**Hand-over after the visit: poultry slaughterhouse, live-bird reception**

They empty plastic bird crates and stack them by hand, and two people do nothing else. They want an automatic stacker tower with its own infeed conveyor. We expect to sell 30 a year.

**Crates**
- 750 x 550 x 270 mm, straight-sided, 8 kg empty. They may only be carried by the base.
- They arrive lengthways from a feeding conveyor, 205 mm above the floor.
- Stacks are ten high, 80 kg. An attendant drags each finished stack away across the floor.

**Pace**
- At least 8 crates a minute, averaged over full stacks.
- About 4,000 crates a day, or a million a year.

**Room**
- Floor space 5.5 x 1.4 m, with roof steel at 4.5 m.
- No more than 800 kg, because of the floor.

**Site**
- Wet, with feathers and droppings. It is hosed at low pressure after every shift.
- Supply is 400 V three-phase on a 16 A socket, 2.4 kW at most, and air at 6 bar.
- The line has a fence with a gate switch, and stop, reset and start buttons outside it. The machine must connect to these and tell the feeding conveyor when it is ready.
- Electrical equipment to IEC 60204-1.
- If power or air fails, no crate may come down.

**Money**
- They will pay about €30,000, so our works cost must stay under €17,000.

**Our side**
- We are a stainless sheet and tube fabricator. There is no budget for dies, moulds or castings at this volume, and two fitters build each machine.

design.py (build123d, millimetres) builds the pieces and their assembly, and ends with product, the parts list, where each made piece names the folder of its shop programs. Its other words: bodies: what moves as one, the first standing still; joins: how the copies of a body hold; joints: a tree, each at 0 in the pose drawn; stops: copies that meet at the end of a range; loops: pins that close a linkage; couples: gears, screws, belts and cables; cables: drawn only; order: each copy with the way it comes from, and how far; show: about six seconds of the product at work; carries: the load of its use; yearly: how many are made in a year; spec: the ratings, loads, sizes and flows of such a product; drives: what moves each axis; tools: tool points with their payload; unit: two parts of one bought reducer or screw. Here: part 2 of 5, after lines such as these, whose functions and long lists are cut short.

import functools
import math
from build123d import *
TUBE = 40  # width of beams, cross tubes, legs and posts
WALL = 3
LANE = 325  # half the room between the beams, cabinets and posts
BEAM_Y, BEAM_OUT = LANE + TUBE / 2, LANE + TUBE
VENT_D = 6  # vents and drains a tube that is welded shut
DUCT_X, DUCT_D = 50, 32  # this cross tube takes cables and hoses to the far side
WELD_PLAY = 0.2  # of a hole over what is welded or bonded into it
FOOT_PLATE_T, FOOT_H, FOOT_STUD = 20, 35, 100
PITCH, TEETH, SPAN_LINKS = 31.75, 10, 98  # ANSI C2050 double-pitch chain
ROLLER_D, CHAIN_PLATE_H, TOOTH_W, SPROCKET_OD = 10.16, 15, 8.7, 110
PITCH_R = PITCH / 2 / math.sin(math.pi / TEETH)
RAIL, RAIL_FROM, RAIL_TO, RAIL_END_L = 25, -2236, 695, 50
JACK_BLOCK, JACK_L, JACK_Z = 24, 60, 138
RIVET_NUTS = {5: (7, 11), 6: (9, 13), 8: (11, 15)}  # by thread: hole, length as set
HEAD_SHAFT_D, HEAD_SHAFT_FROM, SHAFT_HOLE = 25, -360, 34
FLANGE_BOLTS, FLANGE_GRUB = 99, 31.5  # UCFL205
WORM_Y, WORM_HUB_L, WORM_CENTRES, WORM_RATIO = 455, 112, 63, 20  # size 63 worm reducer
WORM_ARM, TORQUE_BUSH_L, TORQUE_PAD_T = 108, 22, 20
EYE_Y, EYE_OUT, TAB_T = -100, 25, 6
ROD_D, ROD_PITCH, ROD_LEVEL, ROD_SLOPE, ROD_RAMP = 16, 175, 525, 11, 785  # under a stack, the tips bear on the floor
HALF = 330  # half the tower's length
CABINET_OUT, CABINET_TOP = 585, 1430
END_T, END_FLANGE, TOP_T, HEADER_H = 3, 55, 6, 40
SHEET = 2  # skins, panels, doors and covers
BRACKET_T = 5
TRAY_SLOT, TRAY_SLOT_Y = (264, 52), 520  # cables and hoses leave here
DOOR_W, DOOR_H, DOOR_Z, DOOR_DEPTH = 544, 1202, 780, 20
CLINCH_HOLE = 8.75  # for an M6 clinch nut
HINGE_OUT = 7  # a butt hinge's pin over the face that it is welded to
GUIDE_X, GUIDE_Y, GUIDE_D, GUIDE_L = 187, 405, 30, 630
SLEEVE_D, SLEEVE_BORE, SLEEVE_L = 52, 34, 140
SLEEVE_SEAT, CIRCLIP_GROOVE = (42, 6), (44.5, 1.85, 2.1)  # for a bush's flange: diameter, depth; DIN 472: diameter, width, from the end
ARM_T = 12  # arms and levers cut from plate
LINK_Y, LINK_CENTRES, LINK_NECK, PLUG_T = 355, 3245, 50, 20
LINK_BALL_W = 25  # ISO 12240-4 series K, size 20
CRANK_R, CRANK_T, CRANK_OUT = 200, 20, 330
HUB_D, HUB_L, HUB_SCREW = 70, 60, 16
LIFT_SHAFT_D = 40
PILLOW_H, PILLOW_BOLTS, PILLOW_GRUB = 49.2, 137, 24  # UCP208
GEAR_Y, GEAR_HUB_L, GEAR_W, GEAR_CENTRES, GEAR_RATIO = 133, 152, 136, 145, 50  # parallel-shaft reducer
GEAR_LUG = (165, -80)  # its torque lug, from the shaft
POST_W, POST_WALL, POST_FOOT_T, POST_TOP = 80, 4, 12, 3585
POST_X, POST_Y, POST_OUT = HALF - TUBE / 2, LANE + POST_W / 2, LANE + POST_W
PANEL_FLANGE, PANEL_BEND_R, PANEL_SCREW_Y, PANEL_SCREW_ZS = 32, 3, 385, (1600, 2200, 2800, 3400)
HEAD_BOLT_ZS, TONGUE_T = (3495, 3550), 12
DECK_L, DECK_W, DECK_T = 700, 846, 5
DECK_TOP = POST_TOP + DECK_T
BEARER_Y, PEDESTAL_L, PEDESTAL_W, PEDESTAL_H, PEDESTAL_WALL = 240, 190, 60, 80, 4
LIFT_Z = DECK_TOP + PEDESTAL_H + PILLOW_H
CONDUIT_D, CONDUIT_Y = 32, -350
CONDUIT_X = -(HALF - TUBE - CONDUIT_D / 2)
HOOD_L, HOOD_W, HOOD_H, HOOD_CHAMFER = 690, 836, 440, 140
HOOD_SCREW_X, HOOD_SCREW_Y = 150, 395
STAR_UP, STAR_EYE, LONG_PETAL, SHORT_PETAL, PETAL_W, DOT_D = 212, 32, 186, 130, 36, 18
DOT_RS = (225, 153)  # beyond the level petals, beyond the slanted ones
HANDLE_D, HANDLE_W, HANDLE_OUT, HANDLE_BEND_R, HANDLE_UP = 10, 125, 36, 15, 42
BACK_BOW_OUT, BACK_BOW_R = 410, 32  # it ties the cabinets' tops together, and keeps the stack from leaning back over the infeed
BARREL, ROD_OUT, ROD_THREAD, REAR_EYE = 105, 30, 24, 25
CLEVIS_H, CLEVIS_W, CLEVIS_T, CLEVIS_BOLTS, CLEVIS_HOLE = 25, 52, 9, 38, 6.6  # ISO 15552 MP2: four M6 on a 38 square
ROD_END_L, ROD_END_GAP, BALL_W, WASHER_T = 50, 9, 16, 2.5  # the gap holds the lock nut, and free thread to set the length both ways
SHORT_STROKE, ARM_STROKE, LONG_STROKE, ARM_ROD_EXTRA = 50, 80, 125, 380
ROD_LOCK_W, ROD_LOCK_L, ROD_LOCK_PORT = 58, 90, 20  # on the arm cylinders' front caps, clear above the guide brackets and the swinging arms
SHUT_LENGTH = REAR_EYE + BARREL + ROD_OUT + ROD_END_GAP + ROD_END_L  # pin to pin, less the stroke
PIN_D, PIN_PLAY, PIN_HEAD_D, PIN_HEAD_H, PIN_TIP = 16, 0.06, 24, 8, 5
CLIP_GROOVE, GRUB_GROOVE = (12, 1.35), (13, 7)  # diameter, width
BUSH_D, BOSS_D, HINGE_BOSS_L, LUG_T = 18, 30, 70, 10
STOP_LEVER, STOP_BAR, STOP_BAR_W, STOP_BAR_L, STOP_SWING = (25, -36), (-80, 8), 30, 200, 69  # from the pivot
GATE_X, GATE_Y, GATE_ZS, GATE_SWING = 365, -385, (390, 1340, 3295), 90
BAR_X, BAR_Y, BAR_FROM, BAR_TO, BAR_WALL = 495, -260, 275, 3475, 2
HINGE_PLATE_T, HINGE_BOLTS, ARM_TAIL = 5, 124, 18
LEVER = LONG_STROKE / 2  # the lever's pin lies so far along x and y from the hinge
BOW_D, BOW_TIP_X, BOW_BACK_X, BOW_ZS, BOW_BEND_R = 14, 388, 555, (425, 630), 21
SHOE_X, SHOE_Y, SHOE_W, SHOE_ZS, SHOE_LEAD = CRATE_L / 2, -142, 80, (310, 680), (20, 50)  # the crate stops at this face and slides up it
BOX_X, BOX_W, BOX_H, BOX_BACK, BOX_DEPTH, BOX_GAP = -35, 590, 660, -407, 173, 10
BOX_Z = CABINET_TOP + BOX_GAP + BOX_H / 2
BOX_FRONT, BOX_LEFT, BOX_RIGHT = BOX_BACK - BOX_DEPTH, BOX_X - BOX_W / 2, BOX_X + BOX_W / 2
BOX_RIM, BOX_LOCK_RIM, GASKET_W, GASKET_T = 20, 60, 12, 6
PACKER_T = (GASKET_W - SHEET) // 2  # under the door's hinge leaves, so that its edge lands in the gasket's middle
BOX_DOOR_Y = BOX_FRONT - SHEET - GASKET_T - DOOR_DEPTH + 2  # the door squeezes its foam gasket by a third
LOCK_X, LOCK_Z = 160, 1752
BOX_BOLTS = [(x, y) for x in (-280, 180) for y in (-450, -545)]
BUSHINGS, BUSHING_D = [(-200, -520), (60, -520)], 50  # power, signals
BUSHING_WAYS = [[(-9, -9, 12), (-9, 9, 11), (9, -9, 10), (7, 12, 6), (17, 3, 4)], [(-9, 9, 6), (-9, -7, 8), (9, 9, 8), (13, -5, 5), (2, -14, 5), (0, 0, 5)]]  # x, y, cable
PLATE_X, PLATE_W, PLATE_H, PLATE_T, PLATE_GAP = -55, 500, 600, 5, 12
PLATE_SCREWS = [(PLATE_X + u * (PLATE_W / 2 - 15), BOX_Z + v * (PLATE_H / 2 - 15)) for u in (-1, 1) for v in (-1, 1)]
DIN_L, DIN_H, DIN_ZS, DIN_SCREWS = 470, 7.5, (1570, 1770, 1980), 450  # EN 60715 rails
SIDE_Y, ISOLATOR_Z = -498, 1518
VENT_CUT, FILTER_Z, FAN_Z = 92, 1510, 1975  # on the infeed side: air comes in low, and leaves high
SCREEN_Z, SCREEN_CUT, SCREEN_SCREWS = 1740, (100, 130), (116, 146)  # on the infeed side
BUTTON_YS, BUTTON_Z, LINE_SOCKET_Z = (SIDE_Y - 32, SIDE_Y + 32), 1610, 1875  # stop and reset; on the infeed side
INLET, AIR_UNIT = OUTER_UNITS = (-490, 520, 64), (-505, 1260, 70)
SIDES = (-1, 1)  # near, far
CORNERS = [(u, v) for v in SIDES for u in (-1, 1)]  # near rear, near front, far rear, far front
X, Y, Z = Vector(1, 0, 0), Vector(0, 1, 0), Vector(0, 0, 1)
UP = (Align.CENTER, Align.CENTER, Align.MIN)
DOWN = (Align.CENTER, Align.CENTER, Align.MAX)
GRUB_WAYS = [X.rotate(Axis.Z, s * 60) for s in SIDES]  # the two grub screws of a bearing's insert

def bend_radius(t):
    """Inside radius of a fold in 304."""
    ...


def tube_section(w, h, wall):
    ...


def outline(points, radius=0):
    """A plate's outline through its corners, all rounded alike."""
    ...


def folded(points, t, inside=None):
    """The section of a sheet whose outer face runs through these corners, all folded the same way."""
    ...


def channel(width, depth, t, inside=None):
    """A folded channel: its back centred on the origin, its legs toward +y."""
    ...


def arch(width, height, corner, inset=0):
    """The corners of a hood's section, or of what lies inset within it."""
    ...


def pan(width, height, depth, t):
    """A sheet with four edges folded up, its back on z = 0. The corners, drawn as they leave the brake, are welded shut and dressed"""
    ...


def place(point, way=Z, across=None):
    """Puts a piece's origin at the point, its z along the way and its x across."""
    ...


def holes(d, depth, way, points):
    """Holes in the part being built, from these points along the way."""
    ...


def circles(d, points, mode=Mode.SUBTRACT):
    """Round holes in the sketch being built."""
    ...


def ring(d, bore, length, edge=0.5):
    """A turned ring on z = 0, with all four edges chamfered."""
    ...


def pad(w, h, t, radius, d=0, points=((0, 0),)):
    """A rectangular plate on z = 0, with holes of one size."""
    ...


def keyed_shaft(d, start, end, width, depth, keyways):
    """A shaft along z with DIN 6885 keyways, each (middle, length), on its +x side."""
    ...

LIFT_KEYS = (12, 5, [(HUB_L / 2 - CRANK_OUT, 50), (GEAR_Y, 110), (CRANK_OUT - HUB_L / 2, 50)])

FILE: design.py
def make_column_panel():
    half = HALF - TUBE
    with BuildPart() as panel:
        extrude(Plane.XY.offset(CABINET_TOP + 1) * channel(2 * half, PANEL_FLANGE, SHEET, PANEL_BEND_R), amount=POST_TOP - CABINET_TOP - 2)
        holes(8, 2 * half, X, [(-half, POST_OUT - PANEL_SCREW_Y, z) for z in PANEL_SCREW_ZS])
    return panel.part


def make_cable_conduit():
    return ring(CONDUIT_D, CONDUIT_D - 3, POST_TOP - CABINET_TOP - 8, 0)


def make_head_beam():
    with BuildPart() as beam:
        extrude(Plane.XZ * tube_section(TUBE, POST_W, WALL), amount=LANE - 1, both=True)
    return beam.part


def make_head_bearer():
    with BuildPart() as bearer:
        extrude(Plane.YZ * tube_section(TUBE, POST_W, WALL), amount=HALF - TUBE, both=True)
        holes(VENT_D, WALL, Y, [(0, -TUBE / 2, 0)])
    return bearer.part


def make_head_deck():
    with BuildPart() as deck:
        with BuildSketch():
            RectangleRounded(DECK_L, DECK_W, 3)
            with Locations(*[(0, s * (LINK_Y - 12)) for s in SIDES]):
                RectangleRounded(2 * CRANK_R + 70, 82, 10, mode=Mode.SUBTRACT)  # cranks and links swing through
            with GridLocations(2 * HOOD_SCREW_X, 2 * HOOD_SCREW_Y, 2, 2):
                SlotOverall(10, 7, rotation=90, mode=Mode.SUBTRACT)
            circles(CONDUIT_D - 3, [(CONDUIT_X, CONDUIT_Y)])
        extrude(amount=DECK_T)
    return deck.part


def make_head_ceiling():
    return pad(2 * (HALF - TUBE), 2 * BEARER_Y + TUBE - 12, SHEET, 0)


def make_head_tongue():
    with BuildPart() as tongue:
        with BuildSketch(Plane.YZ):
            add(outline([(-30, 0), (-30, -105), (-20, -115), (20, -115), (30, -105), (30, 0)]))
            circles(10, [(0, z - POST_TOP) for z in HEAD_BOLT_ZS])  # tapped M10
        extrude(amount=TONGUE_T / 2, both=True)
    return tongue.part


def make_bearing_pedestal():
    with BuildPart() as pedestal:
        extrude(Plane.YZ * tube_section(PEDESTAL_W, PEDESTAL_H, PEDESTAL_WALL), amount=PEDESTAL_L / 2, both=True)
        holes(15.5, PEDESTAL_WALL, -Z, [(s * PILLOW_BOLTS / 2, 0, PEDESTAL_H / 2) for s in SIDES])
    return pedestal.part


def make_torque_lug():
    down = LIFT_Z + GEAR_LUG[1] - DECK_TOP
    with BuildPart() as lug:
        with BuildSketch() as plate:
            add(outline([(-40, -down), (40, -down), (18, 20), (-18, 20)]))
            fillet(plate.vertices().group_by(Axis.Y)[-1], 12)
            Circle(6, mode=Mode.SUBTRACT)  # tapped M12
        extrude(amount=ARM_T)
    return lug.part


def make_lift_shaft():
    return keyed_shaft(LIFT_SHAFT_D, -CRANK_OUT, CRANK_OUT, *LIFT_KEYS)


def make_crank_arm():
    with BuildPart() as arm:
        with BuildSketch():
            with BuildLine():
                big, small = HUB_D / 2 + 20, 30
                lean = math.asin((big - small) / CRANK_R)
                a, b = (big * math.sin(lean), big * math.cos(lean)), (CRANK_R + small * math.sin(lean), small * math.cos(lean))
                Line(a, b)
                ThreePointArc(b, (CRANK_R + small, 0), (b[0], -b[1]))
                Line((b[0], -b[1]), (a[0], -a[1]))
                ThreePointArc((a[0], -a[1]), (-big, 0), a)
            make_face()
            Circle((HUB_D + WELD_PLAY) / 2, mode=Mode.SUBTRACT)
            circles(20, [(CRANK_R, 0)])  # tapped M20
        extrude(amount=CRANK_T / 2, both=True)
    return arm.part


HUB_KEYWAY = (12, LIFT_SHAFT_D / 2 + 3.3)  # DIN 6885: width, floor from the axis


def make_crank_hub():
    with BuildPart() as hub:
        add(ring(HUB_D, LIFT_SHAFT_D, HUB_L, 1))
        Box(HUB_KEYWAY[1], HUB_KEYWAY[0], HUB_L, align=(Align.MIN, Align.CENTER, Align.MIN), mode=Mode.SUBTRACT)
        holes(8, HUB_D / 2, X, [(0, 0, HUB_SCREW)])  # tapped M8, over the key
    return hub.part


def make_hood():
    with BuildPart() as hood:
        extrude(Plane.XZ * folded(arch(HOOD_L, HOOD_H, HOOD_CHAMFER), SHEET), amount=HOOD_W / 2, both=True)
    return hood.part


def petal(tip):
    """A leaf of the vent's star, along +x."""
    belly = STAR_EYE + 0.42 * (tip - STAR_EYE)
    with BuildSketch() as leaf:
        add(outline([(STAR_EYE - 4, 0), (belly, -PETAL_W / 2), (tip + 4, 0), (belly, PETAL_W / 2)]))
        fillet(leaf.vertices().group_by(Axis.X)[1], tip - STAR_EYE)
        fillet(leaf.vertices().filter_by_position(Axis.Y, -1, 1), 1)
    return leaf.sketch


def make_hood_end():
    fold = bend_radius(SHEET) + SHEET
    screw = HOOD_W / 2 - HOOD_SCREW_Y
    with BuildPart() as end:
        with BuildSketch() as gable:
            add(outline([(x, max(y, 2 * fold)) for x, y in arch(HOOD_L, HOOD_H, HOOD_CHAMFER, SHEET)]))
            fillet(gable.vertices().filter_by_position(Axis.Y, HOOD_H / 2, HOOD_H), bend_radius(SHEET))
        extrude(amount=SHEET)
        extrude(Plane.YZ * folded([(2 * fold, 0), (0, 0), (0, screw + 11)], SHEET), amount=HOOD_L / 2 - SHEET, both=True)
        with BuildSketch(Plane.XY.shift_origin((0, STAR_UP, 0))):  # the vent: an eight-pointed star
            for tip, turn in ((LONG_PETAL, 0), (SHORT_PETAL, 45)):
                leaf = petal(tip)
                with PolarLocations(0, 4, turn):
                    add(leaf)
            Circle(DOT_D / 2 - 2)
            with PolarLocations(DOT_RS[0], 2):
                Circle(DOT_D / 2)
            with PolarLocations(DOT_RS[1], 4, 45):
                Circle(DOT_D / 2)
        extrude(amount=SHEET, mode=Mode.SUBTRACT)
        holes(CLINCH_HOLE, SHEET, Y, [(s * HOOD_SCREW_X, 0, screw) for s in SIDES])
    return end.part


def bow(d, width, out, radius, edge=0):
    """A U of round bar: both ends on x = 0, its back so far out along x, its legs along y = 0 and y = width."""
    with BuildPart() as bar:
        with BuildLine():
            FilletPolyline((0, 0), (out, 0), (out, width), (0, width), radius=radius)
        with BuildSketch(Plane.YZ):
            Circle(d / 2)
        sweep()
        if edge:
            chamfer(bar.faces().filter_by(GeomType.PLANE).edges(), edge)
    return bar.part


HANDLE = (HANDLE_D, HANDLE_W, HANDLE_OUT, HANDLE_BEND_R)
STOP_BOW = (BOW_D, BOW_ZS[1] - BOW_ZS[0], BOW_BACK_X - BOW_TIP_X, BOW_BEND_R, 2)
BACK_BOW = (ROD_D, 2 * LANE - ROD_D, BACK_BOW_OUT, BACK_BOW_R, 2)


def make_hood_handle():
    return bow(*HANDLE)


def make_back_bow():
    return bow(*BACK_BOW)


# ---- Retaining bar


def make_retaining_bar():
    with BuildPart() as bar:
        extrude(Plane.XY.offset(BAR_FROM) * tube_section(TUBE, TUBE, BAR_WALL), amount=BAR_TO - BAR_FROM)
        holes(BOW_D + WELD_PLAY, TUBE, X, [(-TUBE / 2, 0, z) for z in BOW_ZS])
        holes(VENT_D, BAR_WALL, Y, [(0, -TUBE / 2, z) for z in GATE_ZS])  # the arms breathe through the bar, whose foot is open
    return bar.part


def make_bar_arm():
    reach = BAR_X - GATE_X
    with BuildPart() as arm:
        extrude(Plane.YZ.offset(-ARM_TAIL) * tube_section(TUBE, TUBE, BAR_WALL), amount=reach + 2 * TUBE)
        split(bisect_by=Plane((reach, 0, 0), z_dir=(-1, -1, 0)))  # mitre
        holes(BOSS_D + WELD_PLAY, TUBE, -Z, [(0, 0, TUBE / 2)])
    return arm.part


def make_bar_elbow():
    with BuildPart() as elbow:
        extrude(Plane.XZ.offset(TUBE) * tube_section(TUBE, TUBE, BAR_WALL), amount=GATE_Y - BAR_Y - TUBE / 2)
        split(bisect_by=Plane((0, 0, 0), z_dir=(1, 1, 0)))  # mitre
    return elbow.part


def make_hinge_boss():
    return ring(BOSS_D, BUSH_D, HINGE_BOSS_L)


def make_hinge_plate():
    with BuildPart() as plate:
        with BuildSketch():
            RectangleRounded(TUBE - 6, HINGE_BOLTS + 32, 5)
            with GridLocations(1, HINGE_BOLTS, 1, 2):
                SlotOverall(14, 9, rotation=90, mode=Mode.SUBTRACT)  # each hinge is set to its arm's height
        extrude(amount=HINGE_PLATE_T)
    return plate.part


def make_hinge_lug():
    with BuildPart() as lug:
        with BuildSketch():
            Circle(16)
            Rectangle(GATE_X - HALF - HINGE_PLATE_T, 32, align=(Align.MAX, Align.CENTER))
            Circle(PIN_D / 2, mode=Mode.SUBTRACT)
        extrude(amount=LUG_T / 2, both=True)
    return lug.part


def make_bar_lever():
    with BuildPart() as lever:
        with BuildSketch():
            Circle(16)
            Rectangle(32, LEVER - TUBE / 2, align=(Align.CENTER, Align.MIN))
            Circle(6, mode=Mode.SUBTRACT)  # tapped M12
        extrude(amount=ARM_T / 2, both=True)
    return lever.part


def make_stop_bow():
    return bow(*STOP_BOW)


def make_bow_gusset():
    with BuildPart() as gusset:
        extrude(Plane.XZ * outline([(0, 0), (0, -55), (6, -55), (31, -12), (19, 0)]), amount=TAB_T / 2, both=True)
    return gusset.part


def make_stop_shoe():
    (low, high), (back, lead) = SHOE_ZS, SHOE_LEAD
    with BuildPart() as shoe:
        extrude(Plane.XZ * folded([(back, low - lead), (0, low), (0, high), (back, high + lead)], BRACKET_T), amount=SHOE_W / 2, both=True)
    return shoe.part


def make_shoe_rib():
    """It reaches from the side of a leg of the bow to the shoe's back."""
    leg, back = BAR_Y + BOW_D / 2, SHOE_X + BRACKET_T
    near, far = SHOE_Y - SHOE_W / 2, SHOE_Y + SHOE_W / 2
    with BuildPart() as rib:
        extrude(outline([(BOW_TIP_X + 6, leg), (BOW_TIP_X + 66, leg), (back + 12, far), (back, far), (back, near)]), amount=TAB_T / 2, both=True)
    return rib.part


# ---- Control box: its pieces lie with the back on z = 0, z toward the door and y up; only the door has its face on z = 0, z toward the box


def make_control_box():
    side = BOX_BACK - SIDE_Y
    with BuildPart() as box:
        add(pan(BOX_W, BOX_H, BOX_DEPTH, SHEET))
        holes(9, SHEET, Y, [(x - BOX_X, -BOX_H / 2, BOX_BACK - y) for x, y in BOX_BOLTS])
        holes(BUSHING_D, SHEET, Y, [(x - BOX_X, -BOX_H / 2, BOX_BACK - y) for x, y in BUSHINGS])
        holes(22.5, SHEET, -X, [(BOX_W / 2, ISOLATOR_Z - BOX_Z, side)])
        with BuildSketch(Plane.YZ.offset(-BOX_W / 2)):
            circles(22.5, [(BUTTON_Z - BOX_Z, BOX_BACK - y) for y in BUTTON_YS], Mode.ADD)
            circles(20.5, [(LINE_SOCKET_Z - BOX_Z, side)], Mode.ADD)
            with Locations((SCREEN_Z - BOX_Z, side)):
                Rectangle(SCREEN_CUT[1] + 1, SCREEN_CUT[0] + 1)
                with GridLocations(SCREEN_SCREWS[1], SCREEN_SCREWS[0], 2, 2):
                    Circle(2.75)
            with Locations(*[(z - BOX_Z, side) for z in (FILTER_Z, FAN_Z)]):
                Rectangle(VENT_CUT, VENT_CUT)
        extrude(amount=SHEET, mode=Mode.SUBTRACT)
    return box.part


def make_box_rim():
    with BuildPart() as rim:
        with BuildSketch():
            Rectangle(BOX_W, BOX_H)
            with Locations(((BOX_RIM - BOX_LOCK_RIM) / 2, 0)):
                RectangleRounded(BOX_W - BOX_RIM - BOX_LOCK_RIM, BOX_H - 2 * BOX_RIM, 5, mode=Mode.SUBTRACT)
        extrude(amount=SHEET)
    return rim.part


def make_box_gasket():
    with BuildPart() as gasket:
        with BuildSketch():
            Rectangle(BOX_W, BOX_H)
            RectangleRounded(BOX_W - 2 * GASKET_W, BOX_H - 2 * GASKET_W, 5, mode=Mode.SUBTRACT)
        extrude(amount=GASKET_T)
    return gasket.part


def make_box_door():
    with BuildPart() as door:
        add(pan(BOX_W - 2 * PACKER_T, BOX_H - 2 * PACKER_T, DOOR_DEPTH, SHEET))
        holes(22.5, SHEET, Z, [(BOX_X - LOCK_X, LOCK_Z - BOX_Z)])
    return door.part


def make_hinge_packer():
    return pad(11, 60, PACKER_T, 0)


def make_mounting_plate():
    with BuildPart() as plate:
        with BuildSketch():
            RectangleRounded(PLATE_W, PLATE_H, 5)
            circles(7, [(x - PLATE_X, z - BOX_Z) for x, z in PLATE_SCREWS])
            circles(5, [(s * DIN_SCREWS / 2, z - BOX_Z) for z in DIN_ZS for s in SIDES])  # tapped M5
        extrude(amount=PLATE_T)
    return plate.part


# ---- Bought: fasteners, all A2 stainless but the clinch nuts

HEXAGON = {6: (10, 4, 5.2, 7), 8: (13, 5.3, 6.8, 9.2), 10: (16, 6.4, 8.4, 11.4), 12: (18, 7.5, 10.8, 14.4), 14: (21, 8.8, 12.8, 17), 16: (24, 10, 14.8, 19.6),
           20: (30, 12.5, 18, 24)}  # across flats, bolt's head, nut, nut with its nylon insert


@functools.cache
def hexagon(flats, height, bore=0):
    with BuildPart() as part:
        with BuildSketch():
            RegularPolygon(flats / 2, 6, major_radius=False)
            if bore:
                Circle(bore / 2, mode=Mode.SUBTRACT)
        extrude(amount=height)
    return part.part


def turned(points):
    """A solid of revolution about z through these (radius, z)."""
    with BuildPart() as part:
        revolve(Plane.XZ * outline(points), axis=Axis.Z)
    return part.part


@functools.cache
def hex_bolt(d, length):
    with BuildPart() as bolt:
        add(hexagon(*HEXAGON[d][:2]))
        Cylinder(d / 2, length, align=DOWN)
    return bolt.part


def socket_screw(d, length, head, key):
    """A screw whose head runs through these (radius, z), with a hexagon socket."""
    with BuildPart() as screw:
        add(turned([(0, -length), (d / 2, -length), *head, (0, head[-1][1])]))
        with Locations((0, 0, head[-1][1] - key / 2)):
            add(hexagon(key, key), mode=Mode.SUBTRACT)
    return screw.part


def cap_screw(d, length):
    return socket_screw(d, length, [(d / 2, 0), (0.75 * d, 0), (0.75 * d, d)], d - 2)


@functools.cache
def button_screw(d, length):
    r = {5: 4.75, 6: 5.25}[d]
    return socket_screw(d, length, [(d / 2, 0), (r, 0), (r, 0.15 * d), (0.5 * d, 0.55 * d)], d - 2)


def countersunk_screw(d, length):
    return socket_screw(d, length, [(d / 2, -0.62 * d), (1.12 * d, 0)], d - 2)


def grub_screw(d, length):
    return socket_screw(d, length, [(d / 2, 0)], d / 2)


def locking_nut(d):
    flats, _, nut, height = HEXAGON[d]
    with BuildPart() as part:
        add(hexagon(flats, nut, d))
        add(ring(0.94 * flats, d, height, 0))
    return part.part


def thin_nut(d):
    return hexagon(HEXAGON[d][0], d / 2, d)


def parallel_key(width, height, length):
    """DIN 6885 form A, lying along z on x = 0."""
    with BuildPart() as key:
        with BuildSketch(Plane.YZ):
            SlotOverall(length, width, rotation=90)
        extrude(amount=height)
    return key.part


def make_bearing_bolt():
    return hex_bolt(10, 70)


def make_bracket_bolt():
    return hex_bolt(10, 25)


def make_tie_bolt():
    return hex_bolt(10, 130)


def make_head_bolt():
    return hex_bolt(10, 16)


def make_shaft_end_bolt():
    return hex_bolt(10, 20)


def make_nut_m10():
    return locking_nut(10)


def make_washer_m10():
    return ring(20, 10.5, 2, 0)


def make_take_up_bolt():
    return hex_bolt(8, 16)


def make_jack_screw():
    return hex_bolt(8, JACK_L)


def make_jack_nut():
    return thin_nut(8)


def make_hinge_bolt():
    return hex_bolt(8, 20)


def make_box_bolt():
    return hex_bolt(8, 30)


def make_long_clevis_bolt():
    return hex_bolt(8, 50)


def make_nut_m8():
    return locking_nut(8)


def make_arm_tie_bolt():
    return hex_bolt(6, 20)


def make_clevis_bolt():
    return hex_bolt(6, 25)


def make_return_bolt():
    return hex_bolt(6, 50)


def make_nut_m6():
    return locking_nut(6)


def make_washer_m6():
    return ring(12, 6.4, 1.6, 0)


def make_idler_bolt():
    return hex_bolt(12, 50)


def make_torque_bolt():
    return hex_bolt(12, 40)


def make_guide_bolt():
    return hex_bolt(12, 25)


def make_lever_bolt():
    return hex_bolt(12, 30)


def make_nut_m12():
    return locking_nut(12)


def make_washer_m12():
    return ring(24, 13, WASHER_T, 0)


def make_rod_nut():
    return thin_nut(12)


def make_splice_screw():
    return cap_screw(12, 20)


def make_pillow_bolt():
    return hex_bolt(14, 45)


def make_nut_m14():
    return locking_nut(14)


def make_washer_m14():
    return ring(28, 15, WASHER_T, 0)


def make_foot_nut():
    return thin_nut(16)


def make_crank_bolt():
    return hex_bolt(20, 60)


def make_wrist_bolt():
    return hex_bolt(20, 100)


def make_nut_m20():
    return locking_nut(20)


def make_link_nut():
    return thin_nut(20)


def make_panel_screw():
    return button_screw(6, 16)


def make_cover_screw():
    return button_screw(6, 10)


def make_hood_screw():
    return button_screw(6, 12)


def make_unit_screw():
    return button_screw(6, 10)


def make_knob_screw():
    return button_screw(6, 10)


def make_plate_screw():
    return button_screw(6, 12)


def make_rail_screw():
    return button_screw(5, 8)


def make_screen_screw():
    return button_screw(5, 8)


def make_strip_screw():
    return countersunk_screw(5, 20)


def make_ledge_screw():
    return countersunk_screw(6, 16)


def make_adapter_screw():
    return countersunk_screw(6, 30)


def make_sprocket_grub_screw():
    return grub_screw(6, 12)


def make_flange_grub_screw():
    return grub_screw(6, 6)


def make_pivot_grub_screw():
    return grub_screw(6, 8)


def make_pillow_grub_screw():
    return grub_screw(8, 8)


def make_hub_grub_screw():
    return grub_screw(8, 12)


def make_shaft_end_washer():
    return ring(40, 10.5, 3, 0)


def make_sprocket_key():
    return parallel_key(8, 7, 25)


def make_reducer_key():
    return parallel_key(8, 7, 50)


def make_lift_key():
    return parallel_key(12, 8, 50)


def make_lift_reducer_key():
    return parallel_key(12, 8, 110)


def make_pin_clip():
    with BuildPart() as clip:
        add(ring(23, CLIP_GROOVE[0], 1.3, 0))
        extrude(outline([(0, -5), (12, -7), (12, 7), (0, 5)]), amount=1.3, mode=Mode.SUBTRACT)
    return clip.part


def make_bush_circlip():
    r = CIRCLIP_GROOVE[0] / 2
    with BuildPart() as clip:
        with BuildSketch():
            Circle(r)
            circles(2 * r - 6.4, [(0.9, 0)])
            circles(5.8, [(r - 4.6, s * 7) for s in SIDES], Mode.ADD)
            circles(2.5, [(r - 4.6, s * 7) for s in SIDES])
            Rectangle(r, 9, align=(Align.MIN, Align.CENTER), mode=Mode.SUBTRACT)
        extrude(amount=1.75)
    return clip.part


def rivet_nut(thread, wall):
    """A countersunk blind rivet nut as set, flush with z = 0, its neck folded to a collar behind the wall."""
    r, length = RIVET_NUTS[thread][0] / 2, RIVET_NUTS[thread][1]
    return turned([(thread / 2, -length), (r, -length), (r, -wall - 1.6), (1.35 * r, -wall - 1.6), (1.35 * r, -wall), (r, -wall), (r, -1), (r + 1, 0),
                   (r - 0.8, 0), (r - 0.8, -wall - 2), (thread / 2, -wall - 2)])


def make_strip_nut():
    return rivet_nut(5, WALL)


def make_panel_nut():
    return rivet_nut(6, POST_WALL)


def make_hinge_nut():
    return rivet_nut(8, POST_WALL)


def make_clinch_nut():
    return turned([(3, -0.9), (4.375, -0.9), (4.375, 0), (5.5, 0), (5.5, 4), (3, 4)])


# ---- Bought: feet, bearings, chains


def make_foot_stud():
    with BuildPart() as stud:
        Cylinder(8, FOOT_STUD, align=UP)
        with Locations((0, 0, -9)):
            add(hexagon(24, 9))
        with Locations((0, 0, 13.5 - FOOT_H)):
            Sphere(10.5)
            Cylinder(6, 14, align=UP)
    return stud.part


def make_foot_base():
    with BuildPart() as base:
        add(turned([(0, 0), (40, 0), (40, 4), (38, 6), (18, 14.5), (15, 18.5), (0, 18.5)]))
        with Locations((0, 0, 13.5)):
            Sphere(10.6, mode=Mode.SUBTRACT)
    return base.part


def flanged_bush(bore, d, length, flange, t):
    return turned([(bore / 2, t - length), (d / 2 - 0.4, t - length), (d / 2, t + 0.8 - length), (d / 2, 0), (flange / 2, 0), (flange / 2, t), (bore / 2, t)])


def make_pivot_bush():
    return flanged_bush(PIN_D, BUSH_D + 0.06, 12, 24, 1)  # a lug or the pin's head keeps it from creeping out


def make_guide_bush():
    return flanged_bush(GUIDE_D, SLEEVE_BORE + 0.08, 26, SLEEVE_SEAT[0] - 0.2, 2)


def tube_plug(w, h, wall):
    with BuildPart() as cap:
        add(pad(w, h, 3, wall + 1))
        Box(w - 2 * wall - 3, h - 2 * wall - 3, 8, align=DOWN)
        with BuildSketch(*[Plane.XY.offset(-z) for z in (3, 5.5, 8)]):  # its ribs, as the tube bends them over
            RectangleRounded(w - 2 * wall + 0.08, h - 2 * wall + 0.08, 1.1)
        extrude(amount=1)
        Box(w - 2 * wall - 7, h - 2 * wall - 7, 8, align=DOWN, mode=Mode.SUBTRACT)
    return cap.part


def make_rail_plug():
    return tube_plug(RAIL, RAIL, WALL)


def make_stop_bar_plug():
    return tube_plug(STOP_BAR_W, STOP_BAR_W, WALL)


def make_pedestal_plug():
    return tube_plug(PEDESTAL_W, PEDESTAL_H, PEDESTAL_WALL)


def make_carriage_buffer():
    return ring(SLEEVE_D, GUIDE_D - 0.6, 22, 1)


def make_torque_bush():
    return ring(BOSS_D + 0.05, 12.2, TORQUE_BUSH_L)


def make_flange_bearing_housing():
    with BuildPart() as housing:
        with BuildSketch():
            Circle(34)
            circles(31, [(s * FLANGE_BOLTS / 2, 0) for s in SIDES], Mode.ADD)
            add(outline([(55, 14), (12, 31), (-12, 31), (-55, 14), (-55, -14), (-12, -31), (12, -31), (55, -14)]))
            circles(11, [(s * FLANGE_BOLTS / 2, 0) for s in SIDES])
        extrude(amount=14)
        Cone(33, 31, 27, align=UP)
        holes(33.8, 27, Z, [(0, 0)])
        holes(48, 6, Z, [(0, 0, 0), (0, 0, 24)])  # the seals lie a little deep
    return housing.part


def insert_ring(bore, d, start, end, grub, grub_z):
    with BuildPart() as insert:
        add(turned([(bore / 2, start), (d / 2, start), (d / 2, end), (bore / 2, end)]))
        for way in GRUB_WAYS:
            holes(grub, d / 2, way, [(0, 0, grub_z)])
    return insert.part


def make_flange_bearing_ring():
    return insert_ring(HEAD_SHAFT_D, 33.7, 1.7, 35.8, 6, FLANGE_GRUB)


def make_pillow_block_housing():
    with BuildPart() as housing:
        with BuildSketch():
            RectangleRounded(184, 54, 16)
            with Locations(*[(s * PILLOW_BOLTS / 2, 0) for s in SIDES]):
                SlotOverall(21, 17, mode=Mode.SUBTRACT)
        extrude(amount=18)
        with BuildSketch(Plane.XZ):
            circles(97.6, [(0, PILLOW_H)], Mode.ADD)
            add(outline([(-54, 9), (54, 9), (48.5, PILLOW_H), (-48.5, PILLOW_H)]))
        extrude(amount=17.5, both=True)
        with Locations(Pos(0, 0, PILLOW_H) * Rot(0, 40, 0)):
            Cylinder(3, 56, align=UP)  # grease nipple
        holes(51.9, 54, Y, [(0, -27, PILLOW_H)])
        for s in SIDES:
            holes(76, 7, -s * Y, [(0, s * 17.5, PILLOW_H)])
    return housing.part


def make_pillow_block_ring():
    return insert_ring(LIFT_SHAFT_D, 51.8, -19, 30.2, 8, PILLOW_GRUB)


def make_shaft_collar():
    return ring(60, LIFT_SHAFT_D, 15, 1)


@functools.cache
def toothed_plate():
    """The ten teeth of a C2050 sprocket, with a roller's seat on +x."""
    with BuildPart() as plate:
        with BuildSketch():
            Circle(SPROCKET_OD / 2)
            with PolarLocations(PITCH_R, TEETH):
                Circle(ROLLER_D / 2 + 0.05, mode=Mode.SUBTRACT)
                Polygon((-2.4, -4.4), (8, -11), (8, 11), (-2.4, 4.4), align=None, mode=Mode.SUBTRACT)
        extrude(amount=TOOTH_W / 2, both=True)
    return plate.part


def make_drive_sprocket():
    with BuildPart() as sprocket:
        add(toothed_plate())
        Cylinder(27.5, 32, align=UP)
        Cylinder(HEAD_SHAFT_D / 2, 70, mode=Mode.SUBTRACT)
        Box(15.8, 8, 70, align=(Align.MIN, Align.CENTER, Align.CENTER), mode=Mode.SUBTRACT)
        holes(6, 28, X, [(0, 0, 18)])
    return sprocket.part


def make_idler_sprocket():
    with BuildPart() as sprocket:
        add(toothed_plate())
        Cylinder(22, 12)
        Cylinder(12.05, 12, mode=Mode.SUBTRACT)
    return sprocket.part


def make_idler_ring():
    return turned([(6.1, -RAIL / 2), (14, -RAIL / 2), (14, -6.05), (12, -6.05), (12, 6.05), (14, 6.05), (14, RAIL / 2), (6.1, RAIL / 2)])


def chain_links(first, inside, core, bore):
    """Every second link of the loop, which runs from the idler at the origin round the drive sprocket on +x."""
    span = SPAN_LINKS * PITCH
    half = [Vector(k * PITCH, PITCH_R) for k in range(SPAN_LINKS)] + [Vector(span, 0) + Vector(0, PITCH_R).rotate(Axis.Z, -360 * k / TEETH) for k in range(TEETH // 2)]
    pins = half + [Vector(span, 0) - p for p in half]
    with BuildPart() as link:
        with BuildSketch(Plane.XY.offset(inside / 2), Plane.XY.offset(-inside / 2 - 2)):
            SlotCenterToCenter(PITCH, CHAIN_PLATE_H)
        extrude(amount=2)
        with GridLocations(PITCH, 1, 2, 1):
            Cylinder(core / 2, inside)
            if bore:
                Cylinder(bore / 2, inside + 4, mode=Mode.SUBTRACT)
    places = [Location((p + q) / 2, (0, 0, math.degrees(math.atan2(q.Y - p.Y, q.X - p.X)))) for p, q in zip(pins, pins[1:] + pins[:1])]
    return copies(link.part.solid(), places[first::2])


def make_conveyor_chain():
    return Part(Compound(chain_links(0, 9.5, ROLLER_D, 5.16) + chain_links(1, 13.7, 5.08, 0)).wrapped)


def rod_end_ball(bore, ball, width):
    with BuildPart() as part:
        Sphere(ball / 2, rotation=(0, 90, 0))
        Box(width, ball + 2, ball + 2, mode=Mode.INTERSECT)
        holes(bore, width, X, [(-width / 2, 0, 0)])
    return part.part


def make_link_rod_end():
    with BuildPart() as eye:
        Cylinder(25, 18, rotation=(0, 90, 0))
        with Locations((0, 0, -20)):
            Cylinder(10, 58, align=DOWN)
        Sphere(17.5, rotation=(0, 90, 0), mode=Mode.SUBTRACT)
    return eye.part


def make_link_ball():
    return rod_end_ball(20, 34.9, LINK_BALL_W)


# ---- Bought: gearmotors. A motor runs from its flange on z = 0 toward -z, with its terminal box on +y

IEC_80 = (120, 156, 175, 19, 124)  # flange, over the fins, to the rear shield, shaft, to the terminal box's top
IEC_90 = (140, 174, 213, 24, 134)
TERMINAL_BOX, TERMINAL_BOX_AT, BRAKE_L, FAN_L = 98, 105, 48, 40


SOCKET_L = 30  # keyed M23 sockets on the terminal boxes: the conveyor motor's, the lift motor's, the brake's
MOTOR_SOCKETS = [(Vector(0, IEC_80[4] - 20, -TERMINAL_BOX_AT - TERMINAL_BOX / 2), -Z), *[(Vector(x, IEC_90[4], -TERMINAL_BOX_AT), Y) for x in (0, 28)]]


def motor_stator(flange, fins, length, shaft, top, sockets):
    with BuildPart() as stator:
        Cylinder(flange / 2, 45, align=DOWN)
        with BuildSketch(Plane.XY.offset(-45)):
            Circle(0.44 * fins)
            with PolarLocations(0.45 * fins, 24):
                Rectangle(0.1 * fins, 3)
        extrude(amount=45 - length)
        with Locations((0, top, -TERMINAL_BOX_AT)):
            Box(TERMINAL_BOX, top - 0.3 * fins, TERMINAL_BOX, align=(Align.CENTER, Align.MAX, Align.CENTER))
        with Locations(*[place(*socket) for socket in sockets]):
            Cylinder(12, SOCKET_L, align=UP)
        holes(shaft + 0.1, length, -Z, [(0, 0)])
        holes(fins / 2 + 0.6, length - 70, -Z, [(0, 0, -45)])  # the stator's bore
    return stator.part


def motor_rotor(flange, fins, length, shaft, top, brake=0, tail=0):
    with BuildPart() as rotor:
        with Locations((0, 0, 40)):
            Cylinder(shaft / 2, 40 + length + brake + FAN_L - 8 + tail, align=DOWN)
        with Locations((0, 0, -50)):
            Cylinder(fins / 4, length - 80, align=DOWN)
        with Locations((0, 0, -length - brake - FAN_L / 2 + 2)):
            with PolarLocations(0, 3):
                Box(0.75 * fins, 3, 22)  # fan
    return rotor.part


def motor_cowl(flange, fins, length, shaft, top, brake=0):
    with BuildPart() as cowl:
        with Locations((0, 0, -length)):
            Cylinder(fins / 2, brake + FAN_L, align=DOWN)
        fillet(cowl.edges().group_by(Axis.Z)[0], 6)
        holes(0.94 * fins, brake + FAN_L - 3, -Z, [(0, 0, -length)])
        with BuildSketch(Plane.XY.offset(-length - brake - FAN_L)):
            Circle(shaft / 2 + 2)
            with PolarLocations(0.32 * fins, 12):
                SlotOverall(0.22 * fins, 9)  # air grille
        extrude(amount=3, mode=Mode.SUBTRACT)
    return cowl.part


def make_conveyor_motor_stator():
    return motor_stator(*IEC_80, MOTOR_SOCKETS[:1])


def make_conveyor_motor_rotor():
    return motor_rotor(*IEC_80)


def make_conveyor_motor_cowl():
    return motor_cowl(*IEC_80)


def make_lift_motor_stator():
    return motor_stator(*IEC_90, MOTOR_SOCKETS[1:])


def make_lift_motor_rotor():
    return motor_rotor(*IEC_90, BRAKE_L, 30)


def make_lift_motor_cowl():
    return motor_cowl(*IEC_90, BRAKE_L)


def make_lift_brake():
    return turned([(12.05, 0), (64, 0), (64, -9), (56, -9), (56, -18), (64, -18), (64, -BRAKE_L), (12.05, -BRAKE_L)])


def make_lift_encoder():
    return turned([(12.05, 0), (29, 0), (29, -35), (0, -35), (0, -25), (12.05, -25)])


def reducer_output(bore, key, hub, length, wheel, width):
    with BuildPart() as output:
        Cylinder(hub / 2, length)
        Cylinder(wheel / 2, width)
        Cylinder(bore / 2, length, mode=Mode.SUBTRACT)
        Box(bore / 2 + 3.3, key, length, align=(Align.MIN, Align.CENTER, Align.CENTER), mode=Mode.SUBTRACT)
    return output.part


WORM_FLANGE = 95  # from the output's axis to the motor


def make_worm_reducer_housing():
    """The output lies along z; x is up, and the motor is on -y."""
    with BuildPart() as housing:
        extrude(outline([(-72, -72), (102, -72), (102, 72), (-72, 72)], 12), amount=52, both=True)
        with Locations(place((WORM_CENTRES, -WORM_FLANGE, 0), Y)):
            Cylinder(45, 30, align=UP)
            Cylinder(IEC_80[0] / 2, 8, align=UP)
        with BuildSketch(Plane.XY.offset(-52)):  # the torque arm
            Circle(55)
            Rectangle(WORM_ARM, 36, align=(Align.MIN, Align.CENTER), rotation=90)
            Circle(30, mode=Mode.SUBTRACT)
        extrude(amount=-6)
        eye = (0, WORM_ARM, BEAM_OUT + TORQUE_PAD_T - WORM_Y + 1)
        with Locations(eye):
            Cylinder(21, TORQUE_BUSH_L, align=UP)
        holes(BOSS_D, TORQUE_BUSH_L, Z, [eye])
        Cylinder(20.05, 104, mode=Mode.SUBTRACT)
        Cylinder(49, 28.2, mode=Mode.SUBTRACT)
        holes(30.1, WORM_FLANGE + 60, Y, [(WORM_CENTRES, -WORM_FLANGE, 0)])
    return housing.part


def make_worm_reducer_output():
    return reducer_output(HEAD_SHAFT_D, 8, 40, WORM_HUB_L, 95, 28)


def make_worm_reducer_input():
    return turned([(9.5, 1), (15, 1), (15, WORM_FLANGE + 59), (0, WORM_FLANGE + 59), (0, 40), (9.5, 40)])


def make_lift_reducer_housing():
    """The output lies along z; x is up, toward the motor's axis."""
    lug = (GEAR_LUG[1], GEAR_LUG[0])
    with BuildPart() as housing:
        extrude(outline([(-82, -85), (GEAR_CENTRES + 85, -85), (GEAR_CENTRES + 85, 85), (-82, 85)], 60), amount=GEAR_W / 2, both=True)
        with BuildSketch():
            circles(48, [lug], Mode.ADD)
            add(outline([(-75, 40), (20, 80), (lug[0] + 16, lug[1] + 16), (lug[0] - 22, lug[1] - 6)]))
            circles(BOSS_D, [lug])
        extrude(amount=TORQUE_BUSH_L / 2 - 1, both=True)
        Cylinder(27.55, GEAR_W, mode=Mode.SUBTRACT)
        with Locations((0, 0), (GEAR_CENTRES, 0)):
            Cylinder(74, 40.2, mode=Mode.SUBTRACT)
        holes(42, GEAR_W / 2, -Z, [(GEAR_CENTRES, 0)])
    return housing.part

def make_lift_reducer_output():
    return reducer_output(LIFT_SHAFT_D, 12, 55, GEAR_HUB_L, GEAR_CENTRES - 0.5, 40)


def make_lift_reducer_input():
    r, mid = (GEAR_CENTRES - 0.5) / 2, GEAR_W / 2
    return turned([(12, 1), (20, 1), (20, mid - 8), (r, mid - 8), (r, mid + 8), (0, mid + 8), (0, 40), (12, 40)])


# ---- Bought: air cylinders. Barrel and clevis lie about the rear pin, rod and rod end about the front pin; pins along x, ports on +y

CYLINDER_W, CYLINDER_CAP, PORT_D = 54, 33, 13.16  # G1/4 ports


def port_heights(stroke):
    return (REAR_EYE + CYLINDER_CAP / 2, REAR_EYE + BARREL + stroke - CYLINDER_CAP / 2)


@functools.cache
def cylinder_barrel(stroke):
    front = REAR_EYE + BARREL + stroke
    with BuildPart() as barrel:
        with BuildSketch(Plane.XY.offset(REAR_EYE), Plane.XY.offset(front - CYLINDER_CAP)):
            RectangleRounded(CYLINDER_W, CYLINDER_W, 5)
        extrude(amount=CYLINDER_CAP)
        with BuildSketch(Plane.XY.offset(REAR_EYE + CYLINDER_CAP)):
            RectangleRounded(CYLINDER_W - 3, CYLINDER_W - 3, 6)
            with Locations((0, CYLINDER_W / 2 - 2)):
                Rectangle(6, 8, mode=Mode.SUBTRACT)  # sensor slot
        extrude(amount=BARREL + stroke - 2 * CYLINDER_CAP)
        with Locations((0, 0, front)):
            Cylinder(17.5, 21, align=UP)
        with BuildSketch(Plane.YZ):  # rear eye
            Circle(13)
            Rectangle(26, REAR_EYE, align=(Align.CENTER, Align.MIN))
            Circle(6.03, mode=Mode.SUBTRACT)
        extrude(amount=14, both=True)
        holes(40, BARREL + stroke - 2 * CYLINDER_CAP, Z, [(0, 0, REAR_EYE + CYLINDER_CAP)])
        holes(16.1, CYLINDER_CAP + 21, Z, [(0, 0, front - CYLINDER_CAP)])
        holes(PORT_D, 10, -Y, [(0, CYLINDER_W / 2, z) for z in port_heights(stroke)])
        for z, way in zip(port_heights(stroke), (Z, -Z)):  # the air's way from each port into the bore
            holes(6, 16, -Y, [(0, CYLINDER_W / 2, z)])
            holes(5, CYLINDER_CAP / 2, way, [(0, 14, z)])
    return barrel.part


def cylinder_rod(stroke, extra=0):
    low, shoulder = REAR_EYE + CYLINDER_CAP - SHUT_LENGTH - stroke - extra, -ROD_END_L - ROD_END_GAP
    high = low + BARREL - 2 * CYLINDER_CAP
    return turned([(0, low + 0.1), (19.95, low + 0.1), (19.95, high - 0.1), (8, high - 0.1), (8, shoulder), (6, shoulder), (6, shoulder + ROD_THREAD), (0, shoulder + ROD_THREAD)])


def make_arm_cylinder_barrel():
    """With its rod lock on the front cap."""
    front = REAR_EYE + BARREL + ARM_STROKE
    with BuildPart() as barrel:
        add(cylinder_barrel(ARM_STROKE))
        with BuildSketch(Plane.XY.offset(front)):
            RectangleRounded(ROD_LOCK_W, ROD_LOCK_W, 5)
            Circle(8.5, mode=Mode.SUBTRACT)
        extrude(amount=ROD_LOCK_L)
        with Locations(place((0, ROD_LOCK_W / 2, front + ROD_LOCK_L / 2), Y)):
            Cylinder(6, ROD_LOCK_PORT, align=UP)  # push-in socket for 4 mm tube
    return barrel.part


def make_arm_cylinder_rod():
    return cylinder_rod(ARM_STROKE, ARM_ROD_EXTRA)


def make_short_cylinder_barrel():
    return cylinder_barrel(SHORT_STROKE)


def make_short_cylinder_rod():
    return cylinder_rod(SHORT_STROKE)


def make_long_cylinder_barrel():
    return cylinder_barrel(LONG_STROKE)


def make_long_cylinder_rod():
    return cylinder_rod(LONG_STROKE)


@functools.cache
def make_short_cylinder_clevis():
    with BuildPart() as clevis:
        with BuildSketch(Plane.YZ):
            Circle(12)
            Rectangle(24, CLEVIS_H, align=(Align.CENTER, Align.MAX))
        extrude(amount=CLEVIS_W / 2, both=True)
        Box(28.2, 30, 2 * CLEVIS_H, mode=Mode.SUBTRACT)
        Cylinder(6, CLEVIS_W + 4, rotation=(0, 90, 0))  # its pin
        with Locations((0, 0, -CLEVIS_H)):
            add(pad(CLEVIS_W, CLEVIS_W, CLEVIS_T, 5, CLEVIS_HOLE, [(u * CLEVIS_BOLTS / 2, v * CLEVIS_BOLTS / 2) for u, v in CORNERS]))
    return clevis.part


def make_arm_cylinder_clevis():
    return make_short_cylinder_clevis()


def make_long_cylinder_clevis():
    return make_short_cylinder_clevis()


def make_cylinder_rod_end():
    with BuildPart() as eye:
        Cylinder(15, 12, rotation=(0, 90, 0))
        add(turned([(0, -ROD_END_L), (8.75, -ROD_END_L), (8.75, -24), (5.5, -13), (0, -13)]))
        Sphere(11.15, rotation=(0, 90, 0), mode=Mode.SUBTRACT)
        holes(12, 22, Z, [(0, 0, -ROD_END_L)])
    return eye.part


def make_cylinder_ball():
    return rod_end_ball(12, 22.2, BALL_W)


def make_flow_control():
    with BuildPart() as valve:
        add(turned([(0, -8), (PORT_D / 2, -8), (PORT_D / 2, 0), (9, 0), (9, 20), (4, 20), (4, 26), (0, 26)]))
        with Locations(place((0, 0, 11), X)):
            Cylinder(7, 24, align=UP)  # push-in socket for 8 mm tube
        holes(6, 21, Z, [(0, 0, -8)])
        holes(5.5, 24, X, [(0, 0, 11)])
    return valve.part


def make_reed_switch():
    return pad(6, 26, 5, 0)


# ---- Bought: door fittings. A hinge's pin is z, and its leaves lie on y = -HINGE_OUT


def hinge_leaf(side, knuckles):
    with BuildPart() as leaf:
        with Locations((side * 12, 1.5 - HINGE_OUT)):
            Box(11, 3, 60)
        for z, length in knuckles:
            with Locations((0, 0, z)):
                Cylinder(6, length)
                with Locations((side * 4, 1.5 - HINGE_OUT)):
                    Box(8, 3, length)
        Cylinder(3.05, 60, mode=Mode.SUBTRACT)
    return leaf.part


def make_frame_leaf():
    return hinge_leaf(-1, [(-21, 18), (21, 18)])


def make_door_leaf():
    return hinge_leaf(1, [(0, 23.8)])


def make_door_pin():
    return turned([(0, -30), (3, -30), (3, 30), (5, 30), (4, 33), (0, 33)])


def make_latch_stud():
    return turned([(0, -8), (3, -8), (3, 0), (5, 0), (5, 14), (8, 14), (8, 17), (0, 17)])


def make_latch_button():
    with BuildPart() as button:
        with BuildSketch():
            with Locations((-13, 0)):
                RectangleRounded(52, 26, 6)
            Circle(5.05, mode=Mode.SUBTRACT)
        extrude(amount=14)
    return button.part


def make_door_knob():
    return turned([(3, 0), (8, 0), (7, 10), (13, 16), (13, 22), (9, 25), (0, 25), (0, 12), (3, 12)])


def make_lock_housing():
    with BuildPart() as housing:
        add(pad(30, 110, 8, 8))
        Cylinder(11, 18, align=DOWN)
        Cylinder(5.05, 40, mode=Mode.SUBTRACT)
    return housing.part


def make_lock_nut():
    return hexagon(27, 5, 22)


LOCK_REACH = BOX_FRONT - BOX_DOOR_Y  # from the door's face to the back of the rim


def make_lock_handle():
    with BuildPart() as handle:
        with Locations((0, -10, 8.05)):
            add(pad(18, 60, 12, 6))
        with Locations((0, 0, -LOCK_REACH)):
            Cylinder(5, LOCK_REACH + 9, align=UP)
            Box(7, 7, 4, align=DOWN)
    return handle.part


def make_lock_cam():
    with BuildPart() as cam:
        with BuildSketch(Plane.XY.offset(-LOCK_REACH)):
            with Locations((20, 0)):
                RectangleRounded(60, 20, 1.5)
            Rectangle(7, 7, mode=Mode.SUBTRACT)
        extrude(amount=-4)
        for s in SIDES:  # its ramps
            extrude(Plane.YZ.offset(20) * outline([(s * 3, -LOCK_REACH), (s * 10, -LOCK_REACH), (s * 10, -LOCK_REACH - 3)]), amount=30, mode=Mode.SUBTRACT)
        with Locations((0, 0, -LOCK_REACH)):
            add(ring(18, 10.1, LOCK_REACH - 18.1, 0))
    return cam.part


# ---- Bought: electrics and valves. Each stands on its mounting face z = 0


@functools.cache
def barrel_sensor(out=16):
    """An M12 sensor that looks toward -z, its face so far from its lock nut, with its keyed plug."""
    with BuildPart() as sensor:
        add(turned([(0, -out), (6, -out), (6, 18), (7.5, 18), (7.5, 30), (4, 36), (0, 36)]))
        add(hexagon(17, 4))
    return sensor.part


def make_lift_sensor():
    return barrel_sensor()


def make_photo_eye():
    return barrel_sensor()


def make_door_switch():
    return barrel_sensor(TAB_T + DOOR_DEPTH - SHEET - 2)  # set 2 from the shut door


def make_plate_boss():
    return ring(20, 6, PLATE_GAP, 0)


def make_box_spacer():
    return ring(20, 8.5, BOX_GAP, 0)


def grommet(hole, grip, ways):
    """A rubber grommet with its barb under z = 0; it grips a cable in each of its ways (x, y, diameter)."""
    r = hole / 2
    with BuildPart() as part:
        add(turned([(0, -2), (r, -2), (r + 0.7, 0), (r, 0), (r, grip), (r + 3, grip), (r + 3, grip + 2), (0, grip + 2)]))
        for x, y, d in ways:
            holes(d, grip + 4, Z, [(x, y, -2)])
    return part.part


def make_cable_bushing():
    return grommet(BUSHING_D, TOP_T + BOX_GAP + SHEET, BUSHING_WAYS[0])


def make_signal_bushing():
    return grommet(BUSHING_D, TOP_T + BOX_GAP + SHEET, BUSHING_WAYS[1])


def make_cable_grommet():
    return grommet(12, END_T, [(0, 0, 4)])


def make_slot_liner():
    with BuildPart() as liner:
        for z, over, height in ((0, -0.1, BRACKET_T), (BRACKET_T, 10, 1.5)):
            with BuildSketch(Plane.XY.offset(z)):
                SlotOverall(TRAY_SLOT[0] + over, TRAY_SLOT[1] + over)
                SlotOverall(TRAY_SLOT[0] - 3, TRAY_SLOT[1] - 3, mode=Mode.SUBTRACT)
            extrude(amount=height)
    return liner.part


def make_earth_stud():
    with BuildPart() as stud:
        add(turned([(0, 0), (10, 0), (10, 4), (3, 4), (3, 14), (0, 14)]))
        with Locations((0, 0, 4)):
            add(hexagon(10, 5))
    return stud.part


def make_duct_liner():
    return ring(DUCT_D, DUCT_D - 3, 2 * BEAM_OUT + 10)


def make_conduit_bush():
    return grommet(CONDUIT_D - 3, TOP_T, [(0, 0, CONDUIT_D - 6)])


def make_deck_bush():
    return grommet(CONDUIT_D - 3, DECK_T, [(0, 0, CONDUIT_D - 6)])


def vent(depth):
    """A louvred grille that snaps into a square cut-out, its body so deep behind the sheet's face."""
    with BuildPart() as grille:
        add(pad(VENT_CUT + 18, VENT_CUT + 18, 8, 5))
        Box(VENT_CUT - 0.2, VENT_CUT - 0.2, depth, align=DOWN)
        barb = [(VENT_CUT / 2 + 0.6, -SHEET), (VENT_CUT / 2 - 1, -SHEET - 5)]
        extrude(Plane.XZ * outline(barb + [(-x, z) for x, z in barb[::-1]]), amount=10, both=True)
        holes(VENT_CUT - 6, depth, -Z, [(0, 0)])
        with GridLocations(1, 11, 1, 7):
            Box(VENT_CUT - 12, 7, 8, align=UP, mode=Mode.SUBTRACT)
    return grille.part


def make_inlet_filter():
    return vent(7)


def make_filter_fan():
    with BuildPart() as fan:
        add(vent(34))
        with Locations((0, 0, -20)):
            Cylinder(16, 22)
            with PolarLocations(29, 5):
                Box(29, 16, 1.5, rotation=(40, 0, 0))
    return fan.part


def make_din_rail():
    half = [(13.5, 0), (13.5, DIN_H - 1), (17.5, DIN_H - 1), (17.5, DIN_H), (12.5, DIN_H), (12.5, 1)]
    with BuildPart() as rail:
        extrude(Plane.YZ * outline(half + [(-y, z) for y, z in half[::-1]]), amount=DIN_L / 2, both=True)
        holes(6.2, 1, Z, [(s * DIN_SCREWS / 2, 0) for s in SIDES])
    return rail.part


# Units on the rails: width, height, depth, row, and the x of each copy
MODULES = {"Motor breaker": (54, 85, 70, 2, (-240, -182)), "Control breaker": (36, 85, 70, 2, (-130,)), "Contactor": (45, 78, 86, 2, (-70, -15)),
           "Safety relay": (45, 100, 120, 2, (40,)), "Brake relay": (16, 80, 70, 2, (75,)), "Power supply": (40, 125, 113, 2, (125,)),
           "Brake resistor": (30, 150, 70, 1, (-252,)), "Lift inverter": (72, 142, 128, 1, (-180,)), "Conveyor inverter": (72, 142, 128, 1, (-92,)),
           "PLC": (150, 100, 75, 1, (50,)), "Main breaker": (54, 85, 70, 0, (-95,)), "Power terminals": (120, 55, 45, 0, (-195,)), "Signal terminals": (200, 55, 45, 0, (50,))}


def rail_module(name):
    """A unit that clips on a 35 mm rail: terminal shoulders above and below, and a raised front."""
    width, height, depth = MODULES[name][:3]
    half = [(17.55, 0), (17.55, -1.05), (17, -1.05), (18, -4), (height / 2, -4), (height / 2, 0.75 * depth), (height / 2 - 14, 0.75 * depth), (height / 2 - 14, depth)]
    with BuildPart() as module:
        extrude(Plane.YZ * outline(half + [(-y, z) for y, z in half[::-1]]), amount=width / 2, both=True)
    return module.part


def make_main_breaker():
    return rail_module("Main breaker")


def make_motor_breaker():
    return rail_module("Motor breaker")


def make_control_breaker():
    return rail_module("Control breaker")


def make_contactor():
    return rail_module("Contactor")


def make_safety_relay():
    return rail_module("Safety relay")


def make_brake_relay():
    return rail_module("Brake relay")


def make_power_supply():
    return rail_module("Power supply")


def make_brake_resistor():
    return rail_module("Brake resistor")


def make_lift_inverter():
    return rail_module("Lift inverter")


def make_conveyor_inverter():
    return rail_module("Conveyor inverter")


def make_plc():
    return rail_module("PLC")


def make_power_terminals():
    return rail_module("Power terminals")


def make_signal_terminals():
    return rail_module("Signal terminals")


def panel_head(d, height):
    return turned([(0, -14), (11, -14), (11, 0), (15, 0), (15, height / 2), (d / 2, height / 2), (d / 2, height - 3), (d / 2 - 4, height), (0, height)])


def contact_block(width, depth):
    with BuildPart() as block:
        add(pad(width, width, depth, 3))
        holes(22, 14, Z, [(0, 0)])
    return block.part


def make_stop_button_head():
    return panel_head(40, 32)


def make_stop_button_block():
    return contact_block(36, 42)


def make_reset_button_head():
    return panel_head(24, 14)


def make_reset_button_block():
    return contact_block(36, 42)


def make_isolator_knob():
    with BuildPart() as knob:
        add(panel_head(34, 14))
        Box(8, 32, 26, align=UP)
    return knob.part


def make_isolator_block():
    return contact_block(48, 55)


def make_line_socket():
    return turned([(0, -14), (10, -14), (10, 0), (14, 0), (14, 4), (11.5, 4), (11.5, 22), (9, 22), (9, 10), (0, 10)])


def make_line_socket_nut():
    return hexagon(24, 4, 20)


def make_touch_screen():
    with BuildPart() as screen:
        add(pad(SCREEN_SCREWS[0] + 14, SCREEN_SCREWS[1] + 14, 10, 4))
        Box(*SCREEN_CUT, 32, align=DOWN)
        with Locations((0, 0, 10)):
            Box(SCREEN_CUT[0] - 8, SCREEN_CUT[1] - 8, 2, mode=Mode.SUBTRACT)
        holes(5, 8, Z, [(u * SCREEN_SCREWS[0] / 2, v * SCREEN_SCREWS[1] / 2) for u, v in CORNERS])
    return screen.part


def wall_unit(width, height, depth, unit):
    """The body of a unit that two M6 screws hold from behind."""
    with BuildPart() as body:
        add(pad(width, height, depth, 4))
        holes(6, 10, Z, [(0, s * unit[2] / 2) for s in SIDES])
    return body.part


def make_mains_inlet():
    with BuildPart() as inlet:  # IEC 60309, 16 A, 3P + N + E
        add(wall_unit(76, 80, 12, INLET))
        add(turned([(0, 12), (31, 12), (31, 55), (28, 55), (28, 20), (0, 20)]))
        with PolarLocations(13, 5):
            Cylinder(2.5, 50, align=UP)
        Cylinder(14, 20, align=DOWN)
    return inlet.part


VALVE_PITCH, VALVE_PORTS = 26, 40
